Hello,

We supply workshop equipment to technical schools and need a desktop CNC milling engraver for first courses. Students will cut wood, plastics, circuit boards and light aluminium, indoors and dry, with chips and dust about. We expect to take 200 a year. It is a mid-priced product: cost matters, but it must survive students and be repairable with hand tools.

The tool must travel 135 mm across, 185 mm front to back and 55 mm up and down, at up to 2,000 mm/min and in steps of 0.02 mm or finer. It must push 30 N in any direction while cutting. The spindle turns at 10,000 rpm and takes cutters with 3.175 mm shanks.

We want a clamping bed of at least 250 x 180 mm that stands a 100 N lean. Work 55 mm tall must pass under the head. Please include a way to grip small parts up to 45 mm wide. Students must also be able to move each axis by hand with the power off.

With the axes anywhere in their travel, the machine must stay within 320 mm wide, 480 mm deep and 380 mm high, not counting leads and the stop control. One person carries it, so 10 kg is the limit.

We provide the 24 V, 8.7 A adapter, which ends in a four-pole GX16 plug with 5 A contacts. We also provide a clear cabin, whose door switch opens a contact on a two-pole GX12 plug. The machine must also run without the cabin. The computer connects by USB type B.

An emergency stop must be within reach outside the cabin and take a 100 N blow from a palm. It, or an opened door, must stop the spindle and all axes, and the head must not sink afterwards.

Regards

## Design

**What the cut and the classroom ask**

Three things size the machine: 30 N at the cutter, a 100 N lean on the bed, and a head that stays up without power. The spindle's share is small. At the edge of a 3.175 mm cutter, 30 N × 1.6 mm is 48 N mm, and a 24 V size 775 motor gives about 110 N mm at 10,000 rpm.

**The bed stands still and the gantry moves**

A moving table is the obvious alternative. With the smallest allowed bed lengthways it sweeps 250 + 185 = 435 mm, so it saves no depth. Set crossways, the bed leaves 320 − 250 = 70 mm of width for two 10 mm side plates, a 34 mm motor and a 20 mm knob, which need 74 mm. Every lean would also go into the table's guides. I fix the bed and move a gantry on a carriage underneath it.

The bed is two slotted aluminium extrusions, together 200 x 280 mm, bolted between 10 mm end plates. Counting only the slot lips of one half (I about 18,000 mm⁴), 100 N at mid-span bends it under 0.04 mm. The price is a moving mass of about 5.8 kg, by estimate.

One screw runs under the middle of the bed, between the rods. A screw on each side would need a second motor or a belt to keep them in step. With the head 67.5 mm off centre, a 30 N cut twists the carriage by 2,025 N mm. Over bush centres 62 mm apart, on two rods, that is 16 N a bush; each is rated at 410 N.

**Bringing the tool back over the bed**

The spindle stands 111 mm in front of the X screw. With upright side plates it would spend a third of its travel in front of the bed. The uprights therefore lean back and carry the X axis 60 mm behind the carriage's middle, which leaves the spindle 51 mm ahead of it.

Each coupling reaches 19 mm inside the plate that carries its motor. The rear cross plate and left cheek have 20 mm holes that pass over the 14 mm couplings. Without them X and Y would each lose 13 mm and miss their travel.

**Screws that push and hold**

A belt on a 20-tooth, 2 mm pitch pulley moves 40 mm a turn. Half of a 0.26 N m stepper's holding torque then gives 20 N, and a half step is 0.1 mm. Both fail.

I use Tr8 x 4 screws. Top feed needs 500 rpm, and a half step is 0.01 mm. A second nut, pressed by a 20 N spring, takes up the play. On a dry screw (17° friction angle) the nuts drag with 44 N mm, and each newton of thrust costs 1.8 N mm.

- **X and Y:** (130 − 44) / 1.8 gives 48 N against the 30 N needed.
- **Z:** a larger stepper, run at 1.3 A, gives (160 − 44) / 1.8 = 64 N against the cut plus about 12 N of slide weight.
- **An 8 mm lead** would leave 31 N on X and Y, with almost nothing for seals or acceleration.

If grease lowers the friction angle to 6°, the sprung nuts still drag on the Z screw with about 15 N mm, but the slide's weight unloads the fixed nut and takes off about 12 N mm. The head stays up, though narrowly on friction alone. The unpowered motor's magnets usually add 10 to 20 N mm, and even on a frictionless screw the slide's weight would give only 12 × 4 / 2π = 8 N mm.

Each X and Y screw ends in a 698 bearing and a 35 mm knob; the Z knob is on the motor's rear shaft. Overcoming the nut drag takes 44 / 17.5 = 2.5 N at the rim.

**Twelve-millimetre rods**

Each axis runs on two hardened rods and four flanged ball bushes with wipers. On Y the worst pose has the tool raised 129 mm above the rods: 30 × 129 / 145 puts 27 N up on one rod and down on the other. With hinged ends each bends 27 × 280³ / (48 × 210,000 × 1,018) = 0.06 mm. Tilt and sideways bending then move the tool about 0.13 mm. On X, an upward cut acts 111 mm in front of the rods; it puts 30 × 111 / 68 = 49 N on each and lifts the tool about 0.16 mm. Rods of 8 mm would give five times that.

The rod ends are drawn into 2 mm deep pockets by M5 screws, which stiffens them, but I don't count on it.

**Milled plates between sawn bars**

At 200 a year, castings would need patterns and still be machined. Flat 6061 plates, 10 mm thick, are milled without special tooling and anodised. Series 20 extrusions in 6063, cut to length and most of them tapped, set the distances between them, and their slots take the bolts for the box, cheeks and slide plates.

The spindle clamp is milled to fit the motor's 45 mm neck. Couplings and knobs are turned. The spindle cap and cable hoods are printed in PA12, as these numbers don't pay for moulds.

Motors, screws with nuts, bushes, bearings, the ER11 chuck and the plastic enclosure are bought. A small milled vice opens to 50 mm. Finger torque of 1 N m on its M8 screw gives roughly 1,000 / (0.2 × 8) = 625 N.

**Current, leads and the stop**

The control box rides on the gantry's rear beam, so the X, Z and spindle leads stay short. In exchange, the supply, USB, door, stop and Y motor leads follow the gantry.

The GX16 inlet uses its 5 A pins in pairs, which covers 8.7 A. The spindle is limited to 6.9 A. The stop button stands in its own box on the bench and is struck downward, so the blow goes into the bench.

Button and door switch lie in series with a relay coil. Opening either cuts motor power and brakes the spindle. A separate line also puts the drivers to sleep and shuts the spindle's switch, in case the relay sticks. A linked plug replaces the door switch when the cabin is off.

**Assembly and service**

The lower carriage is built first. Its rods line up the bushes before the second cross plate is tightened. Bed and front plate close the base. The head is built on its own rods, offered to the left upright and beam, and closed in by the right upright. Each slide is then run end to end while its screws are tightened gradually.

Leads come finished and drop into notches in the box's rim. The spindle cap pulls off by hand, and the frame comes apart with hex keys.

**Verdict on each target**

- **Travel:** met on X and Y, 135 and 185 mm, with 1.5 mm over at each end. Z has its 55 mm with only 0.25 mm over at each end, which the tolerances of plates and extrusions can use up, so it is to be tested. First those tolerances must be summed and the spine and Z rods lengthened to suit. The front 3.5 mm of Y lies off the bed, and the rear 98 mm of the bed is out of reach.
- **Feed:** to be tested at 500 rpm. **Step:** met, 0.01 mm.
- **30 N:** to be tested. The screws give 48 N on X and Y and 52 N net on Z, but the motors' own bearings must take part of the thrust. Above 20 N, or 8 N downward on Z, a cut can push the sprung nut back and show backlash. The springs must therefore grow to 30 N on X and Y, which leaves (130 − 67) / 1.8 = 35 N of thrust, and to 42 N on Z. There the nuts would drag with 93 N mm, and (160 − 93) / 1.8 = 37 N falls short of the 42 N of cut and slide weight, so the Z motor's current must rise to 1.5 A, which gives (185 − 93) / 1.8 = 51 N.
- **Spindle speed and shank:** met by the bought motor and collet.
- **Bed and lean:** met, 280 x 200 mm. On a corner, the lean puts about 100 N on one rubber foot, too much for one rated at 9 kg, or 88 N. The feet are rated at 20 kg, or 196 N, enough for the lean and the machine's whole weight: 100 + 9 × 9.8 = 188 N.
- **Work height:** met, 61.5 mm. The collet nut stops 36 mm above the bed, so thin sheet needs a spoil board.
- **Small parts:** met, 50 mm. At the middle of the bed, a vice with its jaws wide open would put its knob 2 mm into the path of the passing upright, which can crush a finger. The vice therefore stands 27 mm right of the middle, bolted over the slots at 10 and 50 mm, and leaves 25 mm.
- **Hand movement:** met. With up to 20 N mm from the motor's magnets, a knob needs (44 + 20) / 17.5 = 3.7 N at its rim, and with the stronger springs up to (93 + 20) / 17.5 = 6.5 N, on Z.
- **Size:** met, 284 wide, 434 swept deep, 340 high. The Y lead loops out behind the box, and the cabin must leave it room.
- **Mass:** about 9 kg by estimate, to be weighed.
- **Supply:** about 8.3 A at most by estimate, to be tested.
- **Stop, door and holding the head:** to be tested, as is the 100 N blow. Reach outside the cabin isn't shown: the button is drawn beside the bed, partly under the X knob's path, so its cord's length and way through the cabin must be settled with the buyer.
- **Dust:** to be tested. The bushes have wipers, but the screws are open and need cleaning. The vents in the box's lid, the spindle cap and the spindle motor's can let in aluminium dust, which conducts, so they need filters.
- **Connections:** met for GX12. The GX16 socket is there too, but the buyer must say which pins carry plus. For USB type B the box has an opening, but the board's socket isn't in the model yet and must be added.
- **Repair with hand tools:** met for the frame, drives and spindle. The chuck is shrunk onto the spindle's shaft and needs heat to change, so motor and chuck are sold as one spare, which a hex key can swap. Soldered leads would also need an iron, so those in the cap end in receptacles that push onto the motor's tags.
- **Cost:** not costed.

Two savings remain as weak spots. There are no limit switches, so a lost axis runs against its bush flanges. The screws have no thrust collars, so thrust toward the X or Y knob, and all thrust on Z, goes into the motors' own bearings. Both stay open, so surviving students isn't shown. Before release, switches must go on the board's spare inputs, and the motors' thrust ratings must cover 30 N on X and Y and 42 N on Z, or the screws need collars.

design.py (build123d, millimetres) builds the pieces and their assembly, and ends with product, the parts list, where each made piece names the folder of its shop programs. Its other words: bodies: what moves as one, the first standing still; joins: how the copies of a body hold; joints: a tree, each at 0 in the pose drawn; stops: copies that meet at the end of a range; couples: gears, screws, belts and cables; cables: drawn only; order: each copy with the way it comes from, and how far; show: about six seconds of the product at work; beside: lies by the product; yearly: how many are made in a year; spec: the ratings, loads, sizes and flows of such a product; drives: what moves each axis; tools: tool points with their payload; unit: two parts of one bought reducer or screw. Part 1 of 3:

FILE: design.py
"""Desktop CNC milling engraver: a fixed T-slot bed under a travelling gantry, travel 135 x 185 x 55."""

import functools
import math

from build123d import *


# ---------------------------------------------------------------- sizes

# Plates and their holes
PLATE = 10
EDGE = 0.5  # chamfer on plate edges and lead-in at seats
PITCH = {3: 0.5, 4: 0.7, 5: 0.8, 6: 1, 8: 1.25}  # ISO metric coarse
CORE = {3: 2.5, 4: 3.3, 5: 4.2, 6: 5, 8: 6.8}
CLEAR = {3: 3.4, 4: 4.5, 5: 5.5, 6: 6.6}
SUNK = {3: (6, 3.5), 5: (9.5, 5.2)}  # counterbore: diameter, depth
SPOT_FACE = (9, 1)  # hidden by the head, it lets a stock M5 x 14 pass right through its slot nut
CAP_HEAD = {3: (5.5, 2.5), 4: (7, 3), 5: (8.5, 4), 6: (10, 5)}  # ISO 4762: head, key
WASHERS = {4: (4.3, 9, 0.8), 5: (5.3, 10, 1)}  # ISO 7089: bore, outside, thickness
PASS_D = 20  # passage for a screw with its coupling, or for cables

# Series 20 profile with slot 6
CELL = 20
SLOT_OPEN, SLOT_LIP, SLOT_W, SLOT_DEEP = 6.2, 1.6, 11, 5.9
SLOT_STEP = (0.5, 0.4)  # along each lip: width, depth
PROFILE_WALL, PROFILE_R = 1.6, 1  # webs round the inner voids; radius of the outer corners
END_THREAD = 14  # in the screw ports
SLOT_NUT_W, SLOT_NUT_L, NUT_RIB_W, NUT_RIB, NUT_THICK = 10, 13, 5.8, 1.3, 3.1  # slot nut
SLOT_NUT_HOLE, BALL_D, BALL_AT = 4.5, 3, 5.5  # from its end to its thread, and from there to the sprung ball that keeps it where it is put

# Guides: 12 h6 rods in square-flanged ball bushes LMK12UU
ROD_D, ROD_POCKET, ROD_THREAD = 12, 2, 15  # depth of pocket and thread
BUSH_D, BUSH_L = 21, 30
FLANGE, FLANGE_T, FLANGE_D, FLANGE_PCD = 32, 6, 42, 32
FLANGE_SINK = (7.5, 4.1)
WIPER_D, WIPER_T = 19, 1.5
SHAFT_PLAY = 0.02  # comes off whatever slips into a seat

# Lead screws Tr8 x 4 (P2), with a sprung second nut and an end bearing
SCREW_D, SCREW_ROOT, SCREW_PITCH, LEAD = 8, 5.8, 2, 4
NUT_FLANGE, NUT_FLANGE_T, NUT_D, NUT_L, NUT_PCD = 22, 3.5, 10.2, 15, 16  # standard T8 flange nut
NUT_SEAT_D, NUT_SPIGOT = 10.4, 1.5
SPRING_AT, SPRING_L, SPRING_FREE, SPRING_D, SPRING_WIRE, SPRING_COILS = 7, 14, 33, 12.8, 1, 6  # 20 N of preload, more than a finishing cut pushes
FOLLOWER_D, FOLLOWER_COLLAR, DOG_W, DOG_L = 14, 4, 3, 4  # the second nut
BEARING_D, BEARING_W = 19, 6  # 698, shut in between its seat's shoulder and the knob
Z_BEARING_D, Z_BEARING_W, JOURNAL_D, JOURNAL_L = 16, 5, 5, 7  # 625, shut in between its seat's shoulder and the end of the Z screw's thread
SEAT_GRIP, SEAT_SHOULDER = 0.01, 1.5  # M7: a tighter seat would pinch the balls
THREAD_STEP = 10  # the screws' lengths are multiples of it

# NEMA 17 steppers
MOTOR, MOTOR_HOLES, MOTOR_PILOT, MOTOR_SHAFT = 42.3, 31, 22, 5
MOTOR_L, Z_MOTOR_L, MOTOR_CAP = 34, 40, 8.5
MOTOR_SHAFT_L, MOTOR_FLAT, REAR_SHAFT_L = 16, 0.5, 17
MOTOR_SOCKET = 5  # how far the lead's socket stands out
COUPLING_D, COUPLING_L, COUPLING_GAP, COUPLING_BORE = 14, 25, 4, 12
COUPLING_SCREWS = (6, 19)
KNOB_D, KNOB_NECK_D, KNOB_L, KNOB_GRIP = 35, 34, 20, 9
KNOB_HUB_D, KNOB_HUB, KNOB_BORE, KNOB_SCREW = 11, 2, 17.5, 14  # hub and bore
SET_SCREW_ANGLES = (0, 90)  # set screws go in with medium threadlocker

# Base
BED_W, BED_L = 200, 280
FOOT_H, FOOT_X, FOOT_SEAT, FOOT_THREAD = 12, 85, 3.4, 9
END_H, END_R, END_BELOW = 58, 3, 20
BED_TOP = FOOT_H + END_H
Y_AXIS_Z = FOOT_H + END_BELOW
Y_RODS = [(-72.5, 0), (72.5, 0)]
Y_SCREW_L = 300
BED_HOLES = [(CELL * (k - 4.5), END_H - END_BELOW - CELL / 2) for k in range(10)]
FRONT_SCREWED, REAR_SCREWED = (0, 2, 4, 5, 7, 9), (0, 4, 5, 9)
REAR_CABLE_HOLE = (52, 0)
ENTRY_W, ENTRY_L, ENTRY_DEEP, ENTRY_Y = 10.5, 30, 2.5, 100  # where slot nuts drop in, toward each end

# Gantry
SPAN = 210  # between the uprights
SPACER_L, SPACER_RISE = 60, 7
CROSS_BELOW, CROSS_R = 16, 10
INNER_SPACER_X, OUTER_SPACER_X = 35, (SPAN - CELL) / 2
SPACER_HOLES = [(s * x, SPACER_RISE) for s in (-1, 1) for x in (INNER_SPACER_X - CELL / 2, INNER_SPACER_X + CELL / 2, OUTER_SPACER_X)]
CROSS_THREAD = 7.5  # opens into the outer spacer's screw hole
FOOT_SLOT_HOLES = [(-15, 0), (15, 0)]
FOOT_PLATE_HOLES = [(s * (SPACER_L + PLATE) / 2, 0) for s in (-1, 1)]
UPRIGHT_OUTLINE = [(-40, -10, 5), (40, -10, 5), (102, 115, 5), (102, 193, 5), (50, 193, 3), (32.5, 157, 3), (32.5, 86, 10), (-2, 86, 35), (-40, 10, 3)]  # corners and their radii
WINDOW, WINDOW_D = (16, 46), 43
X_AXIS = (60, 150)  # on the upright
X_RODS = [(0, -34), (0, 34)]
X_SCREW_L = 230
BEAM = (92, X_AXIS[1])
BEAM_HOLES = [(BEAM[0], BEAM[1] + k * CELL) for k in (-1, 0, 1)]
X_HOOD = (60, 98)

# Head, about the Z screw
GUIDE_GAP = 61.5  # from the bed to the underside of the Z guide
PLATE_BACK, PLATE_FRONT = 16, 32  # cheeks and slide plates, from their rods
PROFILE_OFFSET = PLATE_FRONT - CELL / 2
CHEEK_BELOW, CHEEK_ABOVE, CHEEK_R = 50, 80, 3
CHEEK_HOLES = [(-PROFILE_OFFSET, z) for z in (-30, 30, 60)]
SPINE_Y = 27
SPINE_HOLES = [(-CELL / 2, SPINE_Y), (CELL / 2, SPINE_Y)]
Z_RODS = [(-29, 0), (29, 0)]
Z_PLATE_HALF, Z_PLATE_FRONT, Z_PLATE_STEP, Z_PLATE_R = 37, 20, 16, 5
REBATE_SIZE, REBATE_Y, REBATE_R = 40, 13, 3.5
REBATE_PLAY = 0.5  # under and beside each cheek, which seats on the spine and the top plate alone
TOP_PLATE_REACH = 60
Z_HOOD = (43.5, -2.5)
Z_SCREW_L, Z_SCREW_NECK = 130, 7
SLIDE_W, SLIDE_R = 90, 5
SLIDE_HOLES = [(-20, -PROFILE_OFFSET), (20, -PROFILE_OFFSET)]

# Spindle clamp: seat for a 45 mm neck
NECK_D, CLAMP_H, CLAMP_OUTER_D, CLAMP_SPLIT = 45, 36, 55, 1  # the split stays open when the screws are tight
SADDLE_W, SADDLE_REACH, EAR_W, SADDLE_EAR, CAP_EAR = 48, 30, 64, 10, 7
EAR_R = 4.5  # at the ears' roots
CLAMP_SCREW_X, CLAMP_SINK_D = 27, 9
SADDLE_HOLES = [(x, z) for x in (-16.5, 16.5) for z in (-CELL / 2, CELL / 2)]  # inside the seat
SADDLE_SEAT, SADDLE_SINK_D = 3, 8
SEAT_GROOVE_X, SEAT_GROOVE_DEEP, SEAT_GROOVE_ANGLE = 15, 0.8, 60  # two V-grooves along the seat

# Spindle: size 775 motor with an ER11-A chuck
CAN_D, CAN_L, CAN_BELOW = 42, 67, 5  # CAN_BELOW: its face stands so far under the clamp
VENT_W, VENT_Z = 16, (43.5, 51)
SPINDLE_SHAFT, CHUCK_TOP, CHUCK_D, CHUCK_L, CHUCK_THREAD_L = 5, 5, 15.5, 38, 16.5
CHUCK_AF, CHUCK_FLAT_AT, CHUCK_FLAT_L = 13, 13, 7.5  # for the spanner that holds the spindle while the nut is tightened
CHUCK_SHRINK = 0.02  # it is warmed and pressed on the shaft
ER_THREAD, ER_PITCH, ER_D, ER_L, ER_TAPER, SHANK = 14, 0.75, 11, 18, 8, 3.175  # ER11 to DIN 6499
ER_NUT_D, ER_NUT_AF, ER_NUT_L, NOSE = 19, 17, 13, 48.5
COVER_D, COVER_H, COVER_SKIRT, COVER_WALL = 50, 38.5, 5, 2.5
COVER_SEAM, SEAM_GROOVE = 3, (0.8, 0.5)  # below its top; width, depth
O_RING, O_RING_GROOVE, COVER_SHOULDER_D = 2, (1.75, 2.7), 38  # cord, and its groove's depth and width: squeezed 12%, it holds the cap on the can
TERMINALS, TAG = [(0, -15), (0, 15)], (4.8, 0.8, 7)
RECEPTACLE = (7, 4, 14)  # pushed onto each tag
JACK_Z, JACK_FACE = 22, 24  # DC socket 5.5 x 2.5
SPINDLE_PLUG_Z, SPINDLE_PLUG_TAIL = 8.5, 17
TAIL_GROOVES, TAIL_GROOVE = (7, 9.5, 12, 14.5), (1, 4.6)  # between the ribs of its bend relief; width, root diameter

# Control box, a stock enclosure: its floor lies on the beam
BOX_W, BOX_H, BOX_DEEP, LID_DEEP, BOX_WALL, BOX_R = 170, 120, 40, 25, 3, 6
BOX_X, BOX_TOP = -35, 276
BOX_CORNER, BOX_CORNER_BLOCK, BOX_SPARE_HOLE = 6, (12, 19), 14.5
BOX_DRAFT, CORE_DRAFT = 1, 0.6
LIP_H, LIP_PLAY, LID_SEAT, CORNER_THREAD = 1.5, 0.3, 4, 8
BOSS_X, BOSS_Y, BOSS_D, BOSS_TOP, BOSS_THREAD = (46, 74), 25, 8, 10, 7  # the floor's bosses with their M3 inserts
STANDOFF_AF, STANDOFF_L, STANDOFF_STUD, STANDOFF_THREAD = 5.5, 15, 6, 6
BOX_SCREW_X = (-45, 45)
BOARD_W, BOARD_H, BOARD_T, BOARD_R = 132, 76, 1.6, 3
BOARD_AT = ((BOSS_X[1] - BOSS_X[0]) / 2, 0, BOSS_TOP + STANDOFF_L)
BOARD_HOLES = [(s * sum(BOSS_X) / 2, t * BOSS_Y) for s in (-1, 1) for t in (-1, 1)]
USB_Y, USB_W = -10, 14.5  # notch for a USB type B socket
LEAD_Z = BOARD_AT[2] + BOARD_T + 3.2
LEAD_X = {"X": 58, "Y": 40, "Z": -32, "spindle": -12}  # X and Y leave below, the others on top
LOOM_D, CORD_D = 5, 4  # the Y loom, which flexes, is smooth instead of corrugated
CONDUIT_D, CONDUIT_ROOT, CONDUIT_BORE, CONDUIT_PITCH = 7, 5.9, 5.3, 2.5  # corrugated, over the X loom
X_LOOM_CORNERS, LOOM_BEND = [(-122, 100, 103), (-134, 48, 98)], 16  # its way round the left upright
GROMMET_HOLE, GROMMET_D, GROMMET_FLANGE = 8, 12, 1.8
LEAD_NOTCH = 7  # from the rim to each grommet's hole: a lead is laid in with its plugs on, and its grommet squeezes through
TIE_W, TIE_T, TIE_HEAD = 2.5, 1, (5, 3.6, 4.7)  # cable tie 2.5 x 100
CLIP_HOLE, CLIP_W, CLIP_T, CLIP_D, CLIP_REACH = 1, 15, 1.6, 9, 13  # P-clip DIN 3016 on a spare hole of the rear plate
PANEL_Z, STOP_Y, INLET_Y, GUARD_Y = 26, -30, -7, 22  # on the right wall
HOOD_W, HOOD_L, HOOD_H, HOOD_WALL = 23, 33, 20, 2
HOOD_HOLES = [(7.5, -12), (-7.5, 12)]
HOOD_LOOM_Z, HOOD_SLOT = 12, (2.5, 12)  # wire ways

# Stop button: it stands on the bench at the operator's right hand, and is struck downward
STOP_AT, STOP_BOX, STOP_BOX_H, STOP_BOX_R, STOP_WALL = (155, -35), 60, 28, 5, 2.5
STOP_NECK, STOP_BLOCK, STOP_BLOCK_H, STOP_TAG = 9.5, 18, 12, (4, 5)  # its contact block; the tags' distance from the middle, and length
GLAND_AF, GLAND_L = 15, 16  # M12
GLAND_Z = STOP_BOX_H - STOP_NECK - STOP_BLOCK_H / 2

# JST plugs: poles, pitch, socket's thickness and depth
XH4, XH2, VH4, VH2, PH6 = (4, 2.5, 6.4, 7), (2, 2.5, 6, 7), (4, 3.96, 8.5, 10), (2, 3.96, 8.5, 10), (6, 2, 6, 7)
PLUG_OUT, PLUG_GRIP = 3, 0.04
VH_PINS, VH_PIN_HOLE = 14.9, 1.7  # from a side-entry socket's mouth to its pins

# GX panel sockets, measured from the panel's back, and the plug that closes the guard's loop while the cabin is off
GX16 = {"thread": 16, "bore": 13.2, "flange": 19, "flange_t": 2.5, "front": 11.5, "back": 7.5, "cups": 12, "pins": 4, "circle": 7.6, "pin": 1.5}
GX12 = {"thread": 12, "bore": 9.6, "flange": 15, "flange_t": 2, "front": 9.5, "back": 6.5, "cups": 10, "pins": 2, "circle": 5.4, "pin": 1}
GX_NUT_T = 2
GX_PLUG_L, GX_PLUG_D, GX_SLEEVE_D, GX_COLLAR, GX_RING_D, GX_RING = 34, 13, 9.3, (8.7, 10), 15, (3.5, 12.1)

# Vice
VICE_AT = (27, -13)  # with the jaws wide open, its knob stays 25 mm clear of the upright
VICE_BASE, VICE_BASE_T, VICE_BASE_R = 80, 4, 5
VICE_BOLTS = [(x - VICE_AT[0], y) for x in (10, 50) for y in (-32, 32)]  # over two slots
VICE_SPARE_HOLES, SPARE_CHAMFER = [(x, y) for x in (-27, 14) for y in (-33, 33)], 1
VICE_L, VICE_W, VICE_H, VICE_WALL, VICE_RAIL = 78, 46, 26, 9, 13
VICE_CHANNEL, VICE_SLOT, VICE_SLOT_R = (24, 7), 14, 3
VICE_FIXINGS = [(s * (VICE_L - VICE_WALL) / 2, y) for s in (-1, 1) for y in (-17.5, 17.5)]
VICE_THREAD_DEEP, COUNTERSINK_D = 10, 9.2
VICE_AXIS = 19
JAW_T, JAW_PLAY = 10, 0.2
SPIGOT_D, SPIGOT_L, GROOVE_D, GROOVE_W, GROOVE_AT = 6, 8, 4, 2.6, JAW_T / 2
PIN_D, PIN_L, PIN_Y, PIN_HOLE = 2, 10, 3.25, 12.5  # draws the jaw back; it is punched out through a keeper screw's hole
KEEPER_W, KEEPER_T, KEEPER_R, KEEPER_HOLES, KEEPER_THREAD = 22, 3, 1, [(0, -PIN_Y), (0, PIN_Y)], 6.5  # under the jaw
VICE_THREAD_L, VICE_LEAD_IN, VICE_STUB_L, SPIGOT_PLAY = 60.5, 1, 12, 0.04
VICE_KNOB_D, VICE_KNOB_L, VICE_KNOB_SCREW = 20, 16, 6
BLANK, PACKING_SIZE, BLANK_Y = (6, 64, 12), (5, 64, 6), -10  # the packing is the thinner, so the jaws grip the blank

# Travel, and where the slides stand
X_TRAVEL, Y_TRAVEL, Z_TRAVEL = 135, 185, 55
OVERRUN = 1.5  # past each end of X and Y, until the bushes meet the plates
GANTRY_Y, HEAD_X, SLIDE_DOWN = 23, -17, 19.5

# Worked out from these
FOOT_Z = Y_AXIS_Z + SPACER_RISE
X_AXIS_Y, X_AXIS_Z = GANTRY_Y + X_AXIS[0], FOOT_Z + X_AXIS[1]
Z_AXIS_Y = X_AXIS_Y - PROFILE_OFFSET - SPINE_Y
SPINE_BOTTOM, SPINE_TOP = BED_TOP + GUIDE_GAP + PLATE, X_AXIS_Z + CHEEK_ABOVE
SPINE_L = SPINE_TOP - SPINE_BOTTOM
REBATE, REBATE_X = SPINE_BOTTOM - (X_AXIS_Z - CHEEK_BELOW) + REBATE_PLAY, CELL - REBATE_PLAY  # the cheeks reach into the bottom plate
SLIDE_Z = (SPINE_TOP + SPINE_BOTTOM + Z_TRAVEL) / 2 - SLIDE_DOWN
SPINDLE_Y = Z_AXIS_Y - PLATE_FRONT - SADDLE_REACH
SPINDLE_Z = SLIDE_Z - CLAMP_H / 2 - CAN_BELOW
SCREW_START = COUPLING_GAP + COUPLING_L - COUPLING_BORE
JAW_X = VICE_L / 2 - VICE_WALL - BLANK[0] - JAW_T / 2
VICE_SHOULDER = -EDGE - VICE_THREAD_L
VICE_SCREW_END = VICE_SHOULDER - VICE_STUB_L + 1
VICE_OPENS = JAW_X - JAW_T / 2 + VICE_L / 2 - VICE_WALL


def square(side):
    return [(x * side / 2, y * side / 2) for x in (-1, 1) for y in (-1, 1)]


def about(centres, points):
    return [(cx + x, cy + y) for cx, cy in centres for x, y in points]


FLANGE_HOLES = square(FLANGE_PCD / math.sqrt(2))
NUT_HOLES = [(0, NUT_PCD / 2), (0, -NUT_PCD / 2), (NUT_PCD / 2, 0), (-NUT_PCD / 2, 0)]
MOTOR_SCREWS = square(MOTOR_HOLES)
BOX_CORNERS = [(x * (BOX_W / 2 - BOX_CORNER), y * (BOX_H / 2 - BOX_CORNER)) for x in (-1, 1) for y in (-1, 1)]
BOX_SPARE_HOLES = [(x, math.copysign(BOX_H / 2 - BOX_SPARE_HOLE, y)) for x, y in BOX_CORNERS]
BOX_SCREWS = [(x, X_AXIS_Z + y - BOX_TOP + BOX_H / 2) for x in BOX_SCREW_X for y in (-CELL, CELL)]
BOX_BOSSES = [(s * x, t * BOSS_Y) for x in BOSS_X for s in (-1, 1) for t in (-1, 1)]
X_HOOD_HOLES = about([X_HOOD], [(y, x) for x, y in HOOD_HOLES])
Z_HOOD_HOLES = about([Z_HOOD], HOOD_HOLES)

# ---------------------------------------------------------------- features

UP, DOWN = (Align.CENTER, Align.CENTER, Align.MIN), (Align.CENTER, Align.CENTER, Align.MAX)
FLIP = Rot(180, 0, 0)
X, Y, Z = Vector(1, 0, 0), Vector(0, 1, 0), Vector(0, 0, 1)


def at(origin, z, x=None):
    """A place whose z axis points along z."""
    return Location(Plane(origin, x_dir=x, z_dir=z))


def top(points, z=PLATE, of=Location()):
    """Places on an upper face."""
    return [of * Pos(x, y, z) for x, y in points]


def under(points, z=0, of=Location()):
    """Places on a lower face."""
    return [of * Pos(x, y, z) * FLIP for x, y in points]


def radial(r, z, angles=SET_SCREW_ANGLES, of=Location()):
    """Places that look outward from the z axis."""
    return [of * Rot(0, 0, a) * at((r, 0, z), X, Y) for a in angles]


def hole(places, d, depth=PLATE, lead_in=0):
    with Locations(places):
        Cylinder(d / 2, depth, align=DOWN, mode=Mode.SUBTRACT)
        if lead_in:
            Cone(d / 2, d / 2 + lead_in, lead_in, align=DOWN, mode=Mode.SUBTRACT)


def drilled_depth(m, depth):
    return depth + 2 * PITCH[m]


def tapped(places, m, depth):
    """A blind thread, and the tap drill's hole under it."""
    hole(places, m, depth)
    hole(places, CORE[m], drilled_depth(m, depth))


def counterbored(places, m):
    hole(places, CLEAR[m])
    hole(places, *SUNK[m])


def spot_faced(places):
    hole(places, CLEAR[5])
    hole(places, *SPOT_FACE)


def bush_seats(places):
    hole(places, BUSH_D, lead_in=EDGE)
    hole([p for seat in places for p in top(FLANGE_HOLES, 0, seat)], 4)


def nut_seat(place):
    hole([place], NUT_SEAT_D, lead_in=EDGE)
    hole(top(NUT_HOLES, 0, place), 3)


def bearing_seat(place, d=BEARING_D, width=BEARING_W):
    hole([place], d - SEAT_GRIP, width, EDGE)
    hole([place], d - 2 * SEAT_SHOULDER)


def motor_seat(place):
    """NEMA 17 face, with its screws sunk from the far side."""
    hole([place], MOTOR_PILOT, lead_in=EDGE)
    counterbored(under(MOTOR_SCREWS, -PLATE, place), 3)


def rounded(corners):
    """An outline through corners (x, y, radius)."""
    with BuildSketch() as outline:
        Polygon([c[:2] for c in corners], align=None)
        for x, y, r in corners:
            if r:
                fillet(outline.vertices().sort_by_distance((x, y, 0))[0], r)
    return outline.sketch


def plate(corners, thick=PLATE):
    """A plate with its edges broken on both faces."""
    with BuildPart() as blank:
        extrude(rounded(corners), thick, dir=Z)
        faces = blank.faces().sort_by(Axis.Z)
        chamfer(faces[0].edges() + faces[-1].edges(), EDGE)
    return blank.part


def turned(points):
    """A round body from its half section (r, z)."""
    with BuildPart() as body:
        with BuildSketch(Plane.XZ):
            Polygon(points, align=None)
        revolve(axis=Axis.Z)
    return body.part


# ---------------------------------------------------------------- profiles

def cell_centres(cells):
    return [(CELL * (k - (cells - 1) / 2), 0) for k in range(cells)]


def profile_section(cells, m):
    """Series 20 section with a screw port for thread m in each cell."""
    face, floor = CELL / 2, CELL / 2 - SLOT_DEEP
    web = round(PROFILE_WALL / math.sqrt(2), 2)
    mouth, step = SLOT_OPEN / 2 + SLOT_STEP[0], face - SLOT_STEP[1]
    slot = [(mouth, face), (mouth, step), (SLOT_OPEN / 2, step), (SLOT_OPEN / 2, face - SLOT_LIP), (SLOT_W / 2, face - SLOT_LIP), (SLOT_W / 2, SLOT_W / 2 + web), (floor - web, floor)]
    neck = face - SLOT_W / 2 - PROFILE_WALL
    void = [(face - floor, floor - web), (neck, face - neck - web), (neck, face - PROFILE_WALL)]
    void += [(-x, y) for x, y in reversed(void)]
    with BuildSketch() as section:
        RectangleRounded(cells * CELL, CELL, PROFILE_R)
        centres = cell_centres(cells)
        mouths = [Pos(*c) * Rot(0, 0, a) for c in centres for a in (0, 180)] + [Pos(*centres[0]) * Rot(0, 0, 90), Pos(*centres[-1]) * Rot(0, 0, -90)]
        with Locations(mouths):
            Polygon([(-x, y) for x, y in slot] + slot[::-1], align=None, mode=Mode.SUBTRACT)
        if cells > 1:
            with Locations(cell_centres(cells - 1)):
                Polygon(void + [(-x, -y) for x, y in void], align=None, mode=Mode.SUBTRACT)
        with Locations(centres):
            Circle(CORE[m] / 2, mode=Mode.SUBTRACT)
    return section.sketch


def profile(cells, length, m=5, tap=True):
    with BuildPart() as bar:
        extrude(profile_section(cells, m), length / 2, both=True)
        if tap:
            hole(top(cell_centres(cells), length / 2) + under(cell_centres(cells), -length / 2), m, END_THREAD)
    return bar.part


ENTRIES = [at((x, CELL / 2, s * ENTRY_Y), Y, Z) for x, _ in cell_centres(5) for s in (-1, 1)]


def make_bed_half():
    with BuildPart() as bed:
        add(profile(5, BED_L, 6))
        with BuildSketch(*ENTRIES):
            SlotOverall(ENTRY_L, ENTRY_W)
        extrude(amount=-ENTRY_DEEP, mode=Mode.SUBTRACT)
    return bed.part


def make_beam():
    return profile(3, SPAN)


def make_inner_spacer():
    return profile(2, SPACER_L)


def make_outer_spacer():
    return profile(1, SPACER_L)


def make_spine():
    return profile(2, SPINE_L)


def make_slide_spacer():
    return profile(2, SLIDE_W, tap=False)


# ---------------------------------------------------------------- plates

def end_plate():
    """About the Y screw; the inner face is z = 0."""
    with BuildPart() as end:
        add(plate([(-BED_W / 2, -END_BELOW, END_R), (BED_W / 2, -END_BELOW, END_R), (BED_W / 2, END_H - END_BELOW, END_R), (-BED_W / 2, END_H - END_BELOW, END_R)]))
        hole(top(BED_HOLES), CLEAR[6])
        hole(top(Y_RODS), CLEAR[5])
        hole(under(Y_RODS), ROD_D, ROD_POCKET, EDGE)
        tapped(FOOT_PLACES, 4, FOOT_THREAD)
    return end.part


FOOT_PLACES = [at((x, -END_BELOW, PLATE / 2), -Y) for x in (-FOOT_X, FOOT_X)]
CROSS_END_PLACES = [at((s * SPAN / 2, SPACER_RISE, PLATE / 2), s * X) for s in (-1, 1)]


def make_front_plate():
    with BuildPart() as front:
        add(end_plate())
        bearing_seat(Pos(0, 0, PLATE))
    return front.part


def make_rear_plate():
    with BuildPart() as rear:
        add(end_plate())
        motor_seat(Pos(0, 0, PLATE))
        hole(top([REAR_CABLE_HOLE]), PASS_D, lead_in=EDGE)
    return rear.part


def cross_plate():
    """About the Y screw; the inner face is z = 0."""
    upper = SPACER_RISE + CELL / 2
    with BuildPart() as cross:
        add(plate([(-SPAN / 2, -CROSS_BELOW, CROSS_R), (SPAN / 2, -CROSS_BELOW, CROSS_R), (SPAN / 2, upper, 1), (-SPAN / 2, upper, 1)]))
        bush_seats(top(Y_RODS))
        hole(top(SPACER_HOLES), CLEAR[5])
        tapped(CROSS_END_PLACES, 5, CROSS_THREAD)
    return cross.part


def make_front_cross_plate():
    with BuildPart() as cross:
        add(cross_plate())
        nut_seat(FLIP)
    return cross.part


def make_rear_cross_plate():
    with BuildPart() as cross:
        add(cross_plate())
        hole(top([(0, 0)]), PASS_D, lead_in=EDGE)
    return cross.part


def upright():
    """About the middle of the foot screws; x runs to the rear, z to the right."""
    with BuildPart() as side:
        add(plate(UPRIGHT_OUTLINE))
        hole(top([WINDOW]), WINDOW_D, lead_in=EDGE)
        hole(under([WINDOW]), WINDOW_D, lead_in=EDGE)
        hole(top(FOOT_PLATE_HOLES + BEAM_HOLES + about([X_AXIS], X_RODS)), CLEAR[5])
    return side.part


def make_left_upright():
    with BuildPart() as side:
        add(upright())
        spot_faced(under(FOOT_SLOT_HOLES))
        hole(top(about([X_AXIS], X_RODS)), ROD_D, ROD_POCKET, EDGE)
        motor_seat(Pos(*X_AXIS) * FLIP)
        hole(top([X_HOOD]), PASS_D, lead_in=EDGE)
        hole(top(X_HOOD_HOLES), 3)
    return side.part


def make_right_upright():
    with BuildPart() as side:
        add(upright())
        spot_faced(top(FOOT_SLOT_HOLES))
        hole(under(about([X_AXIS], X_RODS)), ROD_D, ROD_POCKET, EDGE)
        bearing_seat(Pos(*X_AXIS, PLATE))
    return side.part


def cheek():
    """About the X screw; x runs to the rear, z to the right."""
    return plate([(-PLATE_FRONT, -CHEEK_BELOW, 1), (PLATE_BACK, -CHEEK_BELOW, CHEEK_R), (PLATE_BACK, CHEEK_ABOVE, CHEEK_R), (-PLATE_FRONT, CHEEK_ABOVE, 1)])


def make_left_cheek():
    with BuildPart() as side:
        add(cheek())
        spot_faced(under(CHEEK_HOLES))
        bush_seats(under(X_RODS))
        hole(under([(0, 0)]), PASS_D, lead_in=EDGE)
    return side.part


def make_right_cheek():
    with BuildPart() as side:
        add(cheek())
        spot_faced(top(CHEEK_HOLES))
        bush_seats(top(X_RODS))
        nut_seat(FLIP)
    return side.part


def z_plate_outline(reach):
    """About the Z screw; the tongue at the rear covers spine and cheeks."""
    tongue, back = CELL + PLATE, SPINE_Y + CELL / 2
    return [(-Z_PLATE_HALF, -Z_PLATE_FRONT, Z_PLATE_R), (reach, -Z_PLATE_FRONT, Z_PLATE_R), (reach, Z_PLATE_STEP, 2), (tongue, Z_PLATE_STEP, REBATE_R), (tongue, back, 2),
            (-tongue, back, 2), (-tongue, Z_PLATE_STEP, REBATE_R), (-Z_PLATE_HALF, Z_PLATE_STEP, 2)]


def make_top_plate():
    with BuildPart() as deck:
        add(plate(z_plate_outline(TOP_PLATE_REACH)))
        motor_seat(Pos(0, 0, PLATE))
        counterbored(top(Z_RODS + SPINE_HOLES), 5)
        hole(under(Z_RODS), ROD_D, ROD_POCKET, EDGE)
        hole(top(Z_HOOD_HOLES), 3)
    return deck.part


def make_bottom_plate():
    with BuildPart() as deck:
        add(plate(z_plate_outline(Z_PLATE_HALF)))
        bearing_seat(Pos(0, 0, PLATE), Z_BEARING_D, Z_BEARING_W)
        counterbored(under(Z_RODS + SPINE_HOLES), 5)
        hole(top(Z_RODS), ROD_D, ROD_POCKET, EDGE)
        with BuildSketch(Plane.XY.offset(PLATE)):  # rebates for the cheeks
            with Locations([(s * (REBATE_X + REBATE_SIZE / 2), REBATE_Y + REBATE_SIZE / 2) for s in (-1, 1)]):
                RectangleRounded(REBATE_SIZE, REBATE_SIZE, REBATE_R)
        extrude(amount=-REBATE, mode=Mode.SUBTRACT)
    return deck.part


def slide_plate():
    with BuildPart() as deck:
        add(plate([(-SLIDE_W / 2, -PLATE_FRONT, 1), (SLIDE_W / 2, -PLATE_FRONT, 1), (SLIDE_W / 2, PLATE_BACK, SLIDE_R), (-SLIDE_W / 2, PLATE_BACK, SLIDE_R)]))
        bush_seats(top(Z_RODS))
        spot_faced(top(SLIDE_HOLES))
    return deck.part


def make_upper_slide_plate():
    with BuildPart() as deck:
        add(slide_plate())
        nut_seat(FLIP)
    return deck.part


def make_lower_slide_plate():
    with BuildPart() as deck:
        add(slide_plate())
        hole(top([(0, 0)]), PASS_D, lead_in=EDGE)
    return deck.part


# ---------------------------------------------------------------- guides and drives

def rod(length):
    with BuildPart() as bar:
        Cylinder((ROD_D - SHAFT_PLAY) / 2, length)
        chamfer(bar.edges().filter_by(GeomType.CIRCLE), EDGE)
        tapped(top([(0, 0)], length / 2) + under([(0, 0)], -length / 2), 5, ROD_THREAD)
    return bar.part


def make_y_rod():
    return rod(BED_L + 2 * ROD_POCKET)


def make_x_rod():
    return rod(SPAN + 2 * ROD_POCKET)


def make_z_rod():
    return rod(SPINE_L + 2 * ROD_POCKET)


def make_ball_bush():
    """The flange's seat is z = 0, the barrel points down."""
    with BuildPart() as bush:
        with BuildSketch():
            Rectangle(FLANGE, FLANGE)
            Circle(FLANGE_D / 2, mode=Mode.INTERSECT)
        extrude(amount=FLANGE_T)
        Cylinder((BUSH_D - SHAFT_PLAY) / 2, BUSH_L - FLANGE_T, align=DOWN)
        chamfer(bush.edges().group_by(Axis.Z)[0], 0.4)
        hole(top(FLANGE_HOLES, FLANGE_T), CLEAR[4], FLANGE_T)
        hole(top(FLANGE_HOLES, FLANGE_T), *FLANGE_SINK)
        hole(top([(0, 0)], FLANGE_T), ROD_D + SHAFT_PLAY, BUSH_L)
        hole(top([(0, 0)], FLANGE_T) + under([(0, 0)], FLANGE_T - BUSH_L), WIPER_D, WIPER_T + 0.3)
    return bush.part


def make_bush_wipers():
    with BuildPart() as wipers:
        with Locations(under([(0, 0)], FLANGE_T - 0.3) + top([(0, 0)], FLANGE_T - BUSH_L + 0.3)):
            Cylinder(WIPER_D / 2, WIPER_T, align=UP)
            Cylinder(ROD_D / 2 + 0.05, WIPER_T, align=UP, mode=Mode.SUBTRACT)
    return wipers.part


@functools.cache
def thread_step():
    """A short length of two-start right-hand trapezoidal thread."""
    root, over = SCREW_ROOT / 2, SCREW_D / 2 + 0.2
    floor = 0.34
    mouth = floor + (over - root) * math.tan(math.radians(15))
    with BuildPart() as groove:
        with BuildLine():
            turn = Helix(LEAD, LEAD, (root + over) / 2)
        with BuildSketch(Plane.XZ):
            Polygon((root, -floor), (over, -mouth), (over, mouth), (root, floor), align=None)
        sweep(path=turn, is_frenet=True)
    with BuildPart() as step:
        Cylinder((SCREW_D - SHAFT_PLAY) / 2, THREAD_STEP, align=UP, rotation=(0, 0, 45))
        with Locations([(0, 0, k * SCREW_PITCH - 5.7) for k in range(THREAD_STEP // SCREW_PITCH + 4)]):
            add(groove.part, mode=Mode.SUBTRACT)
    return step.part.solid()


def lead_screw(length):
    first, *rest = [Pos(0, 0, z) * thread_step() for z in range(0, length, THREAD_STEP)]
    with BuildPart() as screw:
        add(first.fuse(*rest, glue=True), clean=False)
    return screw.part


def make_y_lead_screw():
    return lead_screw(Y_SCREW_L)


def make_x_lead_screw():
    return lead_screw(X_SCREW_L)


def make_z_lead_screw():
    """The Z motor's shaft: screw and journal in front, plain end for the knob behind."""
    with BuildPart() as shaft:
        Cylinder((SCREW_D - SHAFT_PLAY) / 2, Z_SCREW_NECK, align=UP)
        Cylinder((MOTOR_SHAFT - SHAFT_PLAY) / 2, Z_MOTOR_L + REAR_SHAFT_L, align=DOWN)
        chamfer(shaft.edges().group_by(Axis.Z)[0], 0.3)
        with Locations((0, 0, Z_SCREW_NECK)):
            add(lead_screw(Z_SCREW_L), clean=False)
        with Locations((0, 0, Z_SCREW_NECK + Z_SCREW_L)):
            r = (JOURNAL_D - SHAFT_PLAY) / 2
            add(turned([(0, 0), (r, 0), (r, JOURNAL_L - EDGE), (r - EDGE, JOURNAL_L), (0, JOURNAL_L)]), clean=False)
    return shaft.part


def make_lead_nut():
    """The flange's seat is z = 0; the slots at the top key the second nut."""
    bore = SCREW_D / 2 + 0.02
    with BuildPart() as nut:
        add(turned([(bore, -NUT_SPIGOT), (NUT_D / 2, -NUT_SPIGOT), (NUT_D / 2, 0), (NUT_FLANGE / 2, 0), (NUT_FLANGE / 2, NUT_FLANGE_T), (SPRING_D / 2, NUT_FLANGE_T),
                    (SPRING_D / 2, SPRING_AT), (NUT_D / 2, SPRING_AT), (NUT_D / 2, NUT_L), (bore, NUT_L)]))
        hole(top(NUT_HOLES, NUT_FLANGE_T), CLEAR[3], NUT_FLANGE_T)
        hole(top(NUT_HOLES, SPRING_AT), 5.7, SPRING_AT - NUT_FLANGE_T)
        with Locations((0, 0, NUT_L)):
            Box(DOG_W + 0.1, SPRING_D, DOG_L + 1, align=DOWN, mode=Mode.SUBTRACT)
    return nut.part


def make_second_nut():
    bore, seat = SCREW_D / 2 + 0.02, SPRING_AT + SPRING_L
    with BuildPart() as nut:
        add(turned([(bore, NUT_L - DOG_L), (NUT_D / 2, NUT_L - DOG_L), (NUT_D / 2, seat), (FOLLOWER_D / 2, seat), (FOLLOWER_D / 2, seat + FOLLOWER_COLLAR), (bore, seat + FOLLOWER_COLLAR)]))
        with Locations([(s * (DOG_W + NUT_D) / 2, 0, NUT_L + 1) for s in (-1, 1)]):
            Box(NUT_D, SPRING_D, DOG_L + 1, align=DOWN, mode=Mode.SUBTRACT)
    return nut.part


def ring(bore, outside, height):
    with BuildPart() as body:
        Cylinder(outside / 2, height, align=UP)
        Cylinder(bore / 2, height, align=UP, mode=Mode.SUBTRACT)
    return body.part


def make_nut_spring():
    return ring(SPRING_D - 2 * SPRING_WIRE, SPRING_D, SPRING_L)


def make_bearing_inner_ring():
    return ring(SCREW_D, 11.5, BEARING_W)


def make_bearing_outer_ring():
    with BuildPart() as outer:
        add(ring(12, BEARING_D, BEARING_W))
        chamfer(outer.edges().filter_by(GeomType.CIRCLE).group_by(SortBy.RADIUS)[-1], 0.3)
    return outer.part


def make_z_bearing():
    with BuildPart() as bearing:
        add(ring(JOURNAL_D, Z_BEARING_D, Z_BEARING_W))
        chamfer(bearing.edges().filter_by(GeomType.CIRCLE).group_by(SortBy.RADIUS)[-1], 0.3)
    return bearing.part


def stepper_case(length):
    """The flange is z = 0, the shaft points up, and the lead's socket faces -y."""
    poles, pitch, thick, deep = PH6
    socket = at((0, -MOTOR / 2 - MOTOR_SOCKET, MOTOR_CAP / 2 - length), -Y, X)
    with BuildPart() as case:
        with BuildSketch(Plane.XY.offset(-MOTOR_CAP), Plane.XY.offset(-length)) as caps:
            Rectangle(MOTOR, MOTOR)
            chamfer(caps.vertices(), 4)
        extrude(amount=MOTOR_CAP)
        with BuildSketch(Plane.XY.offset(MOTOR_CAP - length)) as stack:
            Rectangle(MOTOR - 0.3, MOTOR - 0.3)
            chamfer(stack.vertices(), 6.5)
        extrude(amount=length - 2 * MOTOR_CAP)
        Cylinder((MOTOR_PILOT - SHAFT_PLAY) / 2, 2, align=UP)
        with Locations(socket):
            Box(socket_width(PH6) + 3, MOTOR_CAP, MOTOR_SOCKET, align=DOWN)
            Box(socket_width(PH6) - 1.6, thick - 1.6, deep - 1, align=DOWN, mode=Mode.SUBTRACT)
            with Locations((0, thick / 2 - 0.8)):
                Box(1.4, 1.4, deep - 1, align=DOWN, mode=Mode.SUBTRACT)
        hole(top([(0, 0)], 2), MOTOR_SHAFT + 0.04, length + 2)
        hole(top([(0, 0)], 2), 9, 2.5)
        hole(under([(0, 0)], -length), 9, 1.5)
        hole(top(MOTOR_SCREWS, 0), 3, 4.5)
        hole(under(MOTOR_SCREWS, -length), 5.8, 2.5)
    return case.part


def tie_screws(length):
    """Heads of the four screws that hold a stepper's caps together."""
    with BuildPart() as heads:
        with Locations(under(MOTOR_SCREWS, 2.5 - length)):
            Cylinder(2.7, 2.2, align=UP)
        fillet(heads.edges().group_by(Axis.Z)[0], 1)
        with Locations(under(MOTOR_SCREWS, 0.3 - length)):
            Box(3, 0.7, 1.2, align=DOWN, mode=Mode.SUBTRACT)
            Box(0.7, 3, 1.2, align=DOWN, mode=Mode.SUBTRACT)
    return heads.part


def make_stepper_case():
    return stepper_case(MOTOR_L)


def make_z_stepper_case():
    return stepper_case(Z_MOTOR_L)


def make_stepper_tie_screws():
    return tie_screws(MOTOR_L)


def make_z_stepper_tie_screws():
    return tie_screws(Z_MOTOR_L)


def make_stepper_shaft():
    with BuildPart() as shaft:
        with Locations((0, 0, -MOTOR_L)):
            Cylinder((MOTOR_SHAFT - SHAFT_PLAY) / 2, MOTOR_L + MOTOR_SHAFT_L, align=UP)
        chamfer(shaft.edges().filter_by(GeomType.CIRCLE), 0.3)
        with Locations((MOTOR_SHAFT - MOTOR_FLAT, 0, COUPLING_GAP)):
            Box(MOTOR_SHAFT, MOTOR_SHAFT, MOTOR_SHAFT_L, align=UP, mode=Mode.SUBTRACT)
    return shaft.part


def make_coupling():
    with BuildPart() as sleeve:
        Cylinder(COUPLING_D / 2, COUPLING_L, align=UP)
        chamfer(sleeve.edges().filter_by(GeomType.CIRCLE), EDGE)
        hole(under([(0, 0)]), MOTOR_SHAFT, COUPLING_L, EDGE)
        hole(top([(0, 0)], COUPLING_L), SCREW_D, COUPLING_BORE, EDGE)
        hole([p for z in COUPLING_SCREWS for p in radial(COUPLING_D / 2, z)], 4, COUPLING_D / 2)
    return sleeve.part


def knob(bore):
    """The hub's face is z = 0; the band at the top is knurled."""
    grip = KNOB_L - KNOB_GRIP
    with BuildPart() as body:
        add(turned([(0, 0), (KNOB_HUB_D / 2, 0), (KNOB_HUB_D / 2, KNOB_HUB), (KNOB_NECK_D / 2 - EDGE, KNOB_HUB), (KNOB_NECK_D / 2, KNOB_HUB + EDGE), (KNOB_NECK_D / 2, grip - EDGE),
                    (KNOB_D / 2, grip), (KNOB_D / 2, KNOB_L - 1), (KNOB_D / 2 - 1, KNOB_L), (0, KNOB_L)]))
        hole(under([(0, 0)]), bore, KNOB_BORE, EDGE)
        hole(radial(KNOB_D / 2, KNOB_SCREW), 4, KNOB_D / 2)
    return body.part


def make_knob():
    return knob(SCREW_D)


def make_z_knob():
    return knob(MOTOR_SHAFT)


def make_foot():
    with BuildPart() as foot:
        Cone(7.5, 10, FOOT_H, align=DOWN)
        fillet(foot.edges().group_by(Axis.Z)[0], 1.3)
        hole(top([(0, 0)], 0), 4.3, FOOT_H)
        hole(under([(0, 0)], -FOOT_H), 9, FOOT_H - FOOT_SEAT)
    return foot.part


# ---------------------------------------------------------------- spindle

SADDLE_SCREW_PLACES = [at((x, SADDLE_REACH - SADDLE_SEAT, z), -Y) for x, z in SADDLE_HOLES]
CLAMP_THREAD_PLACES = [at((x, CLAMP_SPLIT, 0), -Y) for x in (-CLAMP_SCREW_X, CLAMP_SCREW_X)]
CLAMP_SCREW_PLACES = [at((x, -CAP_EAR, 0), -Y) for x in (-CLAMP_SCREW_X, CLAMP_SCREW_X)]
SEAT_GROOVE_ROOTS = [(s * SEAT_GROOVE_X, math.sqrt((NECK_D / 2) ** 2 - SEAT_GROOVE_X ** 2) + SEAT_GROOVE_DEEP) for s in (-1, 1)]


def saddle_blank():
    """About the spindle's axis; its back lies on the slide spacer."""
    with BuildPart() as saddle:
        with BuildSketch() as section:
            Rectangle(SADDLE_W, SADDLE_REACH, align=(Align.CENTER, Align.MIN))
            Rectangle(EAR_W, SADDLE_EAR, align=(Align.CENTER, Align.MIN))
            with Locations((0, CLAMP_SPLIT)):
                Rectangle(2 * EAR_W, EAR_W, align=(Align.CENTER, Align.MAX), mode=Mode.SUBTRACT)
            fillet([v for v in section.vertices() if abs(v.Y - SADDLE_EAR) < 0.01 and abs(v.X) < EAR_W / 2 - 1], EAR_R)
            Circle(NECK_D / 2, mode=Mode.SUBTRACT)
        extrude(amount=CLAMP_H / 2, both=True)
    return saddle.part


def make_clamp_saddle():
    deep = 5 * SEAT_GROOVE_DEEP
    half = deep * math.tan(math.radians(SEAT_GROOVE_ANGLE / 2))
    with BuildPart() as saddle:
        add(saddle_blank())
        with BuildSketch():
            with Locations(SEAT_GROOVE_ROOTS):
                Polygon((0, 0), (-half, -deep), (half, -deep), align=None)
        extrude(amount=CLAMP_H / 2, both=True, mode=Mode.SUBTRACT)
        hole(SADDLE_SCREW_PLACES, CLEAR[4], SADDLE_SEAT)
        hole([p * FLIP for p in SADDLE_SCREW_PLACES], SADDLE_SINK_D, SADDLE_REACH)
        hole(CLAMP_THREAD_PLACES, 5, SADDLE_REACH)
    return saddle.part


def make_clamp_cap():
    with BuildPart() as cap:
        with BuildSketch() as section:
            Circle(CLAMP_OUTER_D / 2)
            Rectangle(EAR_W, CAP_EAR, align=(Align.CENTER, Align.MAX))
            with Locations((0, -CLAMP_SPLIT)):
                Rectangle(2 * EAR_W, EAR_W, align=(Align.CENTER, Align.MIN), mode=Mode.SUBTRACT)
            fillet([v for v in section.vertices() if abs(v.Y + CAP_EAR) < 0.01 and abs(v.X) < EAR_W / 2 - 1], EAR_R)
            Circle(NECK_D / 2, mode=Mode.SUBTRACT)
        extrude(amount=CLAMP_H / 2, both=True)
        hole(CLAMP_SCREW_PLACES, CLEAR[5], CAP_EAR)
        hole([p * FLIP for p in CLAMP_SCREW_PLACES], CLAMP_SINK_D, CLAMP_OUTER_D / 2)
    return cap.part


def make_spindle_motor_can():
    """The motor's face is z = 0, the shaft points down."""
    with BuildPart() as can:
        Cylinder(CAN_D / 2, CAN_L, align=UP)
        fillet(can.edges().group_by(Axis.Z)[0], 2)
        with Locations((0, 0, CAN_BELOW)):
            Cylinder(NECK_D / 2, CLAMP_H, align=UP)
        Cylinder(8, CHUCK_TOP - 0.5, align=DOWN)
        hole(top([(0, 0)], CAN_L - 7), 30, CAN_L - 11)
        hole(top([(0, 0)], CAN_L - 7), CAN_D - 3, CAN_L - 7 - VENT_Z[0] + 1)
        with Locations([Pos(0, 0, VENT_Z[0]) * Rot(0, 0, a) for a in (0, 90)]):
            Box(2 * CAN_D, VENT_W, VENT_Z[1] - VENT_Z[0], align=UP, mode=Mode.SUBTRACT)
        hole(top([(0, 0)], CAN_L), SPINDLE_SHAFT + 0.06, CAN_L + CHUCK_TOP)
        with Locations(top(TERMINALS, CAN_L)):
            Box(*TAG, align=UP)
    return can.part


def make_tag_receptacle():
    """Push-on receptacle in its sleeve; its mouth is z = 0."""
    with BuildPart() as receptacle:
        Box(*RECEPTACLE, align=UP)
        Box(TAG[0] + 0.1, TAG[1] - PLUG_GRIP, TAG[2] + 0.5, align=UP, mode=Mode.SUBTRACT)
    return receptacle.part


def make_spindle_rotor():
    r, tip = SPINDLE_SHAFT / 2, -(CHUCK_TOP + 16)
    return turned([(0, tip), (r - 0.3, tip), (r, tip + 0.3), (r, 6), (14.5, 6), (14.5, 41), (6, 43), (6, 58), (r, 58), (r, CAN_L - 0.5), (0, CAN_L - 0.5)])


def taper(length):
    return ER_D / 2 - length * math.tan(math.radians(ER_TAPER))


def make_chuck():
    mouth, neck, bore = -CHUCK_TOP - CHUCK_L, -CHUCK_TOP - CHUCK_L + CHUCK_THREAD_L, (SPINDLE_SHAFT - CHUCK_SHRINK) / 2
    with BuildPart() as chuck:
        add(turned([(bore, -CHUCK_TOP), (CHUCK_D / 2 - EDGE, -CHUCK_TOP), (CHUCK_D / 2, -CHUCK_TOP - EDGE), (CHUCK_D / 2, neck), (ER_THREAD / 2, neck), (ER_THREAD / 2, mouth),
                    (ER_D / 2, mouth), (taper(14), mouth + 14), (taper(14), mouth + 20), (bore, mouth + 20)]))
        with Locations(radial(CHUCK_AF / 2, -CHUCK_TOP - CHUCK_FLAT_AT - CHUCK_FLAT_L / 2, (90, 270))):
            Box(CHUCK_D, CHUCK_FLAT_L, CHUCK_D / 2, align=UP, mode=Mode.SUBTRACT)
    return chuck.part


def make_collet():
    mouth = -CHUCK_TOP - CHUCK_L
    inside = ER_L - (NOSE + mouth)
    with BuildPart() as collet:
        add(turned([(SHANK / 2, -NOSE), (3.5, -NOSE), (ER_D / 2, 3.5 - NOSE), (ER_D / 2, mouth), (taper(inside), mouth + inside), (SHANK / 2, mouth + inside)]))
        with Locations([Pos(0, 0, -NOSE) * Rot(0, 0, a) for a in (0, 60, 120)]):
            Box(2 * ER_D, 0.4, ER_L - 3, align=UP, mode=Mode.SUBTRACT)
    return collet.part


def make_collet_nut():
    with BuildPart() as nut:
        add(turned([(3.5, -NOSE), (ER_NUT_AF / 2 - 1, -NOSE), (ER_NUT_D / 2, 1.5 - NOSE), (ER_NUT_D / 2, ER_NUT_L - NOSE - EDGE), (ER_NUT_D / 2 - EDGE, ER_NUT_L - NOSE),
                    (ER_THREAD / 2, ER_NUT_L - NOSE), (ER_THREAD / 2, 3.5 - NOSE), (ER_D / 2, 3.5 - NOSE)]))
        with Locations(radial(ER_NUT_AF / 2, -NOSE, range(0, 360, 60))):
            Box(ER_NUT_AF, 14, 2, align=UP, mode=Mode.SUBTRACT)
    return nut.part

def make_spindle_cap():
    """Its rim is z = 0; it is pushed on until its shoulder lies on the motor's end."""
    inner, skirt, shoulder = COVER_D / 2 - COVER_WALL, CAN_D / 2 + 0.3, COVER_SHOULDER_D / 2
    with BuildPart() as cap:
        add(turned([(skirt + EDGE, 0), (COVER_D / 2 - EDGE, 0), (COVER_D / 2, EDGE), (COVER_D / 2, COVER_H - 1), (COVER_D / 2 - 1, COVER_H), (0, COVER_H), (0, COVER_H - COVER_WALL),
                    (inner, COVER_H - COVER_WALL), (inner, COVER_SKIRT + 5), (shoulder, COVER_SKIRT + 1.5), (shoulder, COVER_SKIRT), (skirt, COVER_SKIRT), (skirt, EDGE)]))
        with Locations((0, 0, COVER_SKIRT / 2)):
            Cylinder(CAN_D / 2 + O_RING_GROOVE[0], O_RING_GROOVE[1], mode=Mode.SUBTRACT)
        with Locations((0, 0, COVER_H - COVER_SEAM)):
            add(ring(COVER_D - 2 * SEAM_GROOVE[1], COVER_D, SEAM_GROOVE[0]), mode=Mode.SUBTRACT)
        with Locations(radial(JACK_FACE - 3, JACK_Z, [0])):  # flat seats for the socket and its nut
            Cylinder(7, 2, align=UP)
            Cylinder(4.1, 6, align=UP, mode=Mode.SUBTRACT)
        hole(radial(COVER_D / 2, JACK_Z, [0]), 11, COVER_D / 2 - JACK_FACE)
        with BuildSketch(Plane.XY.offset(COVER_H)):  # cooling slots
            with Locations([Rot(0, 0, 45) * Pos(0, y) for y in (-15, -10, -5, 0, 5, 10, 15)]):
                SlotOverall(15, 2.5)
        extrude(amount=-COVER_WALL, mode=Mode.SUBTRACT)
    return cap.part


def make_cap_ring():
    with BuildPart() as o_ring:
        Torus((CAN_D + O_RING) / 2, O_RING / 2)
    return o_ring.part


def make_spindle_socket():
    """All-metal DC panel socket 5.5 x 2.5 with an M8 thread; its flange's seat is z = 0."""
    with BuildPart() as socket:
        add(turned([(0, -9), (4, -9), (4, 0), (5, 0), (5, 1.5), (2.75, 1.5), (2.75, -7.5), (0, -7.5)]))
        with Locations(top([(-2, 0), (2, 0)], -9)):
            Box(0.5, 2.5, 3.5, align=DOWN)
    return socket.part


def make_spindle_socket_nut():
    with BuildPart() as nut:
        with BuildSketch():
            RegularPolygon(5.5, 6, major_radius=False)
            Circle(4, mode=Mode.SUBTRACT)
        extrude(amount=2)
    return nut.part


def make_spindle_plug():
    """Right-angle DC plug; its tail points along y."""
    with BuildPart() as plug:
        with Locations((0, 0, 1.5)):
            Cylinder(4.5, 11.5, align=UP)
        fillet(plug.edges().group_by(Axis.Z)[-1], 3.5)
        with Locations(at((0, 0, SPINDLE_PLUG_Z), Y)):
            Cone(4, 2.5, SPINDLE_PLUG_TAIL, align=UP)
        with Locations([at((0, y, SPINDLE_PLUG_Z), Y) for y in TAIL_GROOVES]):
            add(ring(TAIL_GROOVE[1], 8, TAIL_GROOVE[0]), mode=Mode.SUBTRACT)
        with Locations((0, 0, 1.5)):
            Cylinder((5.5 + PLUG_GRIP) / 2, 8.5, align=DOWN)
    return plug.part


# ---------------------------------------------------------------- control box and wiring

def drafted(section, z, depth, angle=BOX_DRAFT):
    """A body that narrows downward from its section at height z."""
    with BuildPart() as body:
        extrude(Pos(0, 0, z) * section, depth, dir=-Z, taper=angle)
    return body.part


def cored(places, d, depth):
    """A moulded hole of diameter d at its mouth."""
    with Locations(places):
        Cone(d / 2 - depth * math.tan(math.radians(CORE_DRAFT)), d / 2, depth, align=DOWN, mode=Mode.SUBTRACT)


def box_skin(deep):
    with BuildSketch() as rim:
        RectangleRounded(BOX_W, BOX_H, BOX_R)
    return drafted(rim.sketch, deep, deep)


def box_shell(deep):
    """An open tray with a block in each corner; its floor is z = 0."""
    with BuildSketch() as room:
        Rectangle(BOX_W - 2 * BOX_WALL, BOX_H - 2 * BOX_WALL)
        with GridLocations(BOX_W, BOX_H, 2, 2):
            Rectangle(2 * BOX_CORNER_BLOCK[0], 2 * BOX_CORNER_BLOCK[1], mode=Mode.SUBTRACT)
        fillet(room.vertices(), 2.5)
    with BuildPart() as shell:
        add(box_skin(deep))
        fillet(shell.edges().group_by(Axis.Z)[0], 1)
        add(drafted(room.sketch, deep, deep - BOX_WALL), mode=Mode.SUBTRACT)
        fillet(shell.faces().filter_by(Plane.XY).sort_by(Axis.Z)[1].edges(), 1)
    return shell.part


def box_lip(play):
    """Strips along the inner half of the four walls, which locate the lid"""
    with BuildSketch() as strips:
        Rectangle(BOX_W - BOX_WALL + 2 * play, BOX_H - BOX_WALL + 2 * play)
        Rectangle(BOX_W - 2 * (BOX_WALL + play), BOX_H - 2 * (BOX_WALL + play), mode=Mode.SUBTRACT)
        with GridLocations(BOX_W, BOX_H, 2, 2):
            Rectangle(*[2 * (side + 5 - play) for side in BOX_CORNER_BLOCK], mode=Mode.SUBTRACT)
    return strips.sketch


def on_wall(out, along, z):
    """A place on the box's drafted wall that faces the way out."""
    slope, x = math.tan(math.radians(BOX_DRAFT)), Vector(abs(out.Y), abs(out.X))
    half = (BOX_W if out.X else BOX_H) / 2 - (BOX_DEEP - z) * slope
    return at(out * half + x * along + Z * z, out - Z * slope, x)


GROMMET_PLACES = {**{name: on_wall(out, x, LEAD_Z) for (name, x), out in zip(LEAD_X.items(), (-Y, -Y, Y, Y))}, "stop": on_wall(-X, STOP_Y, LEAD_Z)}
INLET_PLACE, GUARD_PLACE = [on_wall(-X, y, PANEL_Z) for y in (INLET_Y, GUARD_Y)]
WALL_HOLES = [*[(p, GROMMET_HOLE) for p in GROMMET_PLACES.values()], (INLET_PLACE, 16.2), (GUARD_PLACE, 12.2)]


def make_control_box():
    """Its corners and bosses come with brass inserts; the supplier cuts the holes and notches in floor and walls."""
    with BuildPart() as box:
        add(box_shell(BOX_DEEP))
        with Locations(top(BOX_BOSSES, BOX_WALL)):
            Cone(BOSS_D / 2, BOSS_D / 2 - 0.1, BOSS_TOP - BOX_WALL, align=UP)
        hole(top(BOX_BOSSES, BOSS_TOP), 3, BOSS_THREAD)
        hole(top(BOX_CORNERS, BOX_DEEP), 4, BOX_DEEP)
        cored(under(BOX_CORNERS), 7.5, BOX_DEEP - CORNER_THREAD)
        cored(under(BOX_SPARE_HOLES), 5, BOX_DEEP)  # for wall mounting
        extrude(Pos(0, 0, BOX_DEEP) * box_lip(LIP_PLAY), LIP_H + LIP_PLAY, dir=-Z, mode=Mode.SUBTRACT)
        hole(top(BOX_SCREWS, BOX_WALL), CLEAR[5], BOX_WALL)
        for place, d in WALL_HOLES:
            hole([place * Pos(0, 0, 1)], d, BOX_WALL + 2)
        with Locations([at(p.position, Z, p.x_axis.direction) for p in GROMMET_PLACES.values()]):
            Box(LEAD_NOTCH, 3 * BOX_WALL, BOX_DEEP, align=UP, mode=Mode.SUBTRACT)
        with Locations((BOX_W / 2, USB_Y, BOARD_AT[2] + 1)):
            Box(3 * BOX_WALL, USB_W, BOX_DEEP, align=UP, mode=Mode.SUBTRACT)
    return box.part


def make_box_lid():
    with BuildPart() as lid:
        add(box_shell(LID_DEEP))
        extrude(Pos(0, 0, LID_DEEP) * box_lip(0), LIP_H, dir=Z)
        hole(under(BOX_CORNERS), CLEAR[4], LID_DEEP)
        cored(under(BOX_CORNERS), 8, LID_DEEP - LID_SEAT)
        cored(top(BOX_SPARE_HOLES, LID_DEEP), 5, LID_DEEP - BOX_WALL)
        with BuildSketch():  # vents
            with GridLocations(7, 70, 15, 2):
                SlotOverall(22, 2.5, rotation=90)
        extrude(amount=BOX_WALL, mode=Mode.SUBTRACT)
    return lid.part


def make_control_board():
    with BuildPart() as board:
        with BuildSketch():
            RectangleRounded(BOARD_W, BOARD_H, BOARD_R)
            with Locations(BOARD_HOLES):
                Circle(1.6, mode=Mode.SUBTRACT)
            with Locations([Vector(*mouth) - way * VH_PINS + Z.cross(way) * s * kind[1] / 2 for kind, mouth, way in BOARD_SOCKETS.values() if kind == VH2 for s in (-1, 1)]):
                Circle(VH_PIN_HOLE / 2, mode=Mode.SUBTRACT)
            with Locations(BOARD_SOCKETS["supply"][1]):
                with GridLocations(0, VH4[1], 1, VH4[0]):
                    Circle(VH_PIN_HOLE / 2, mode=Mode.SUBTRACT)
        extrude(amount=BOARD_T)
    return board.part
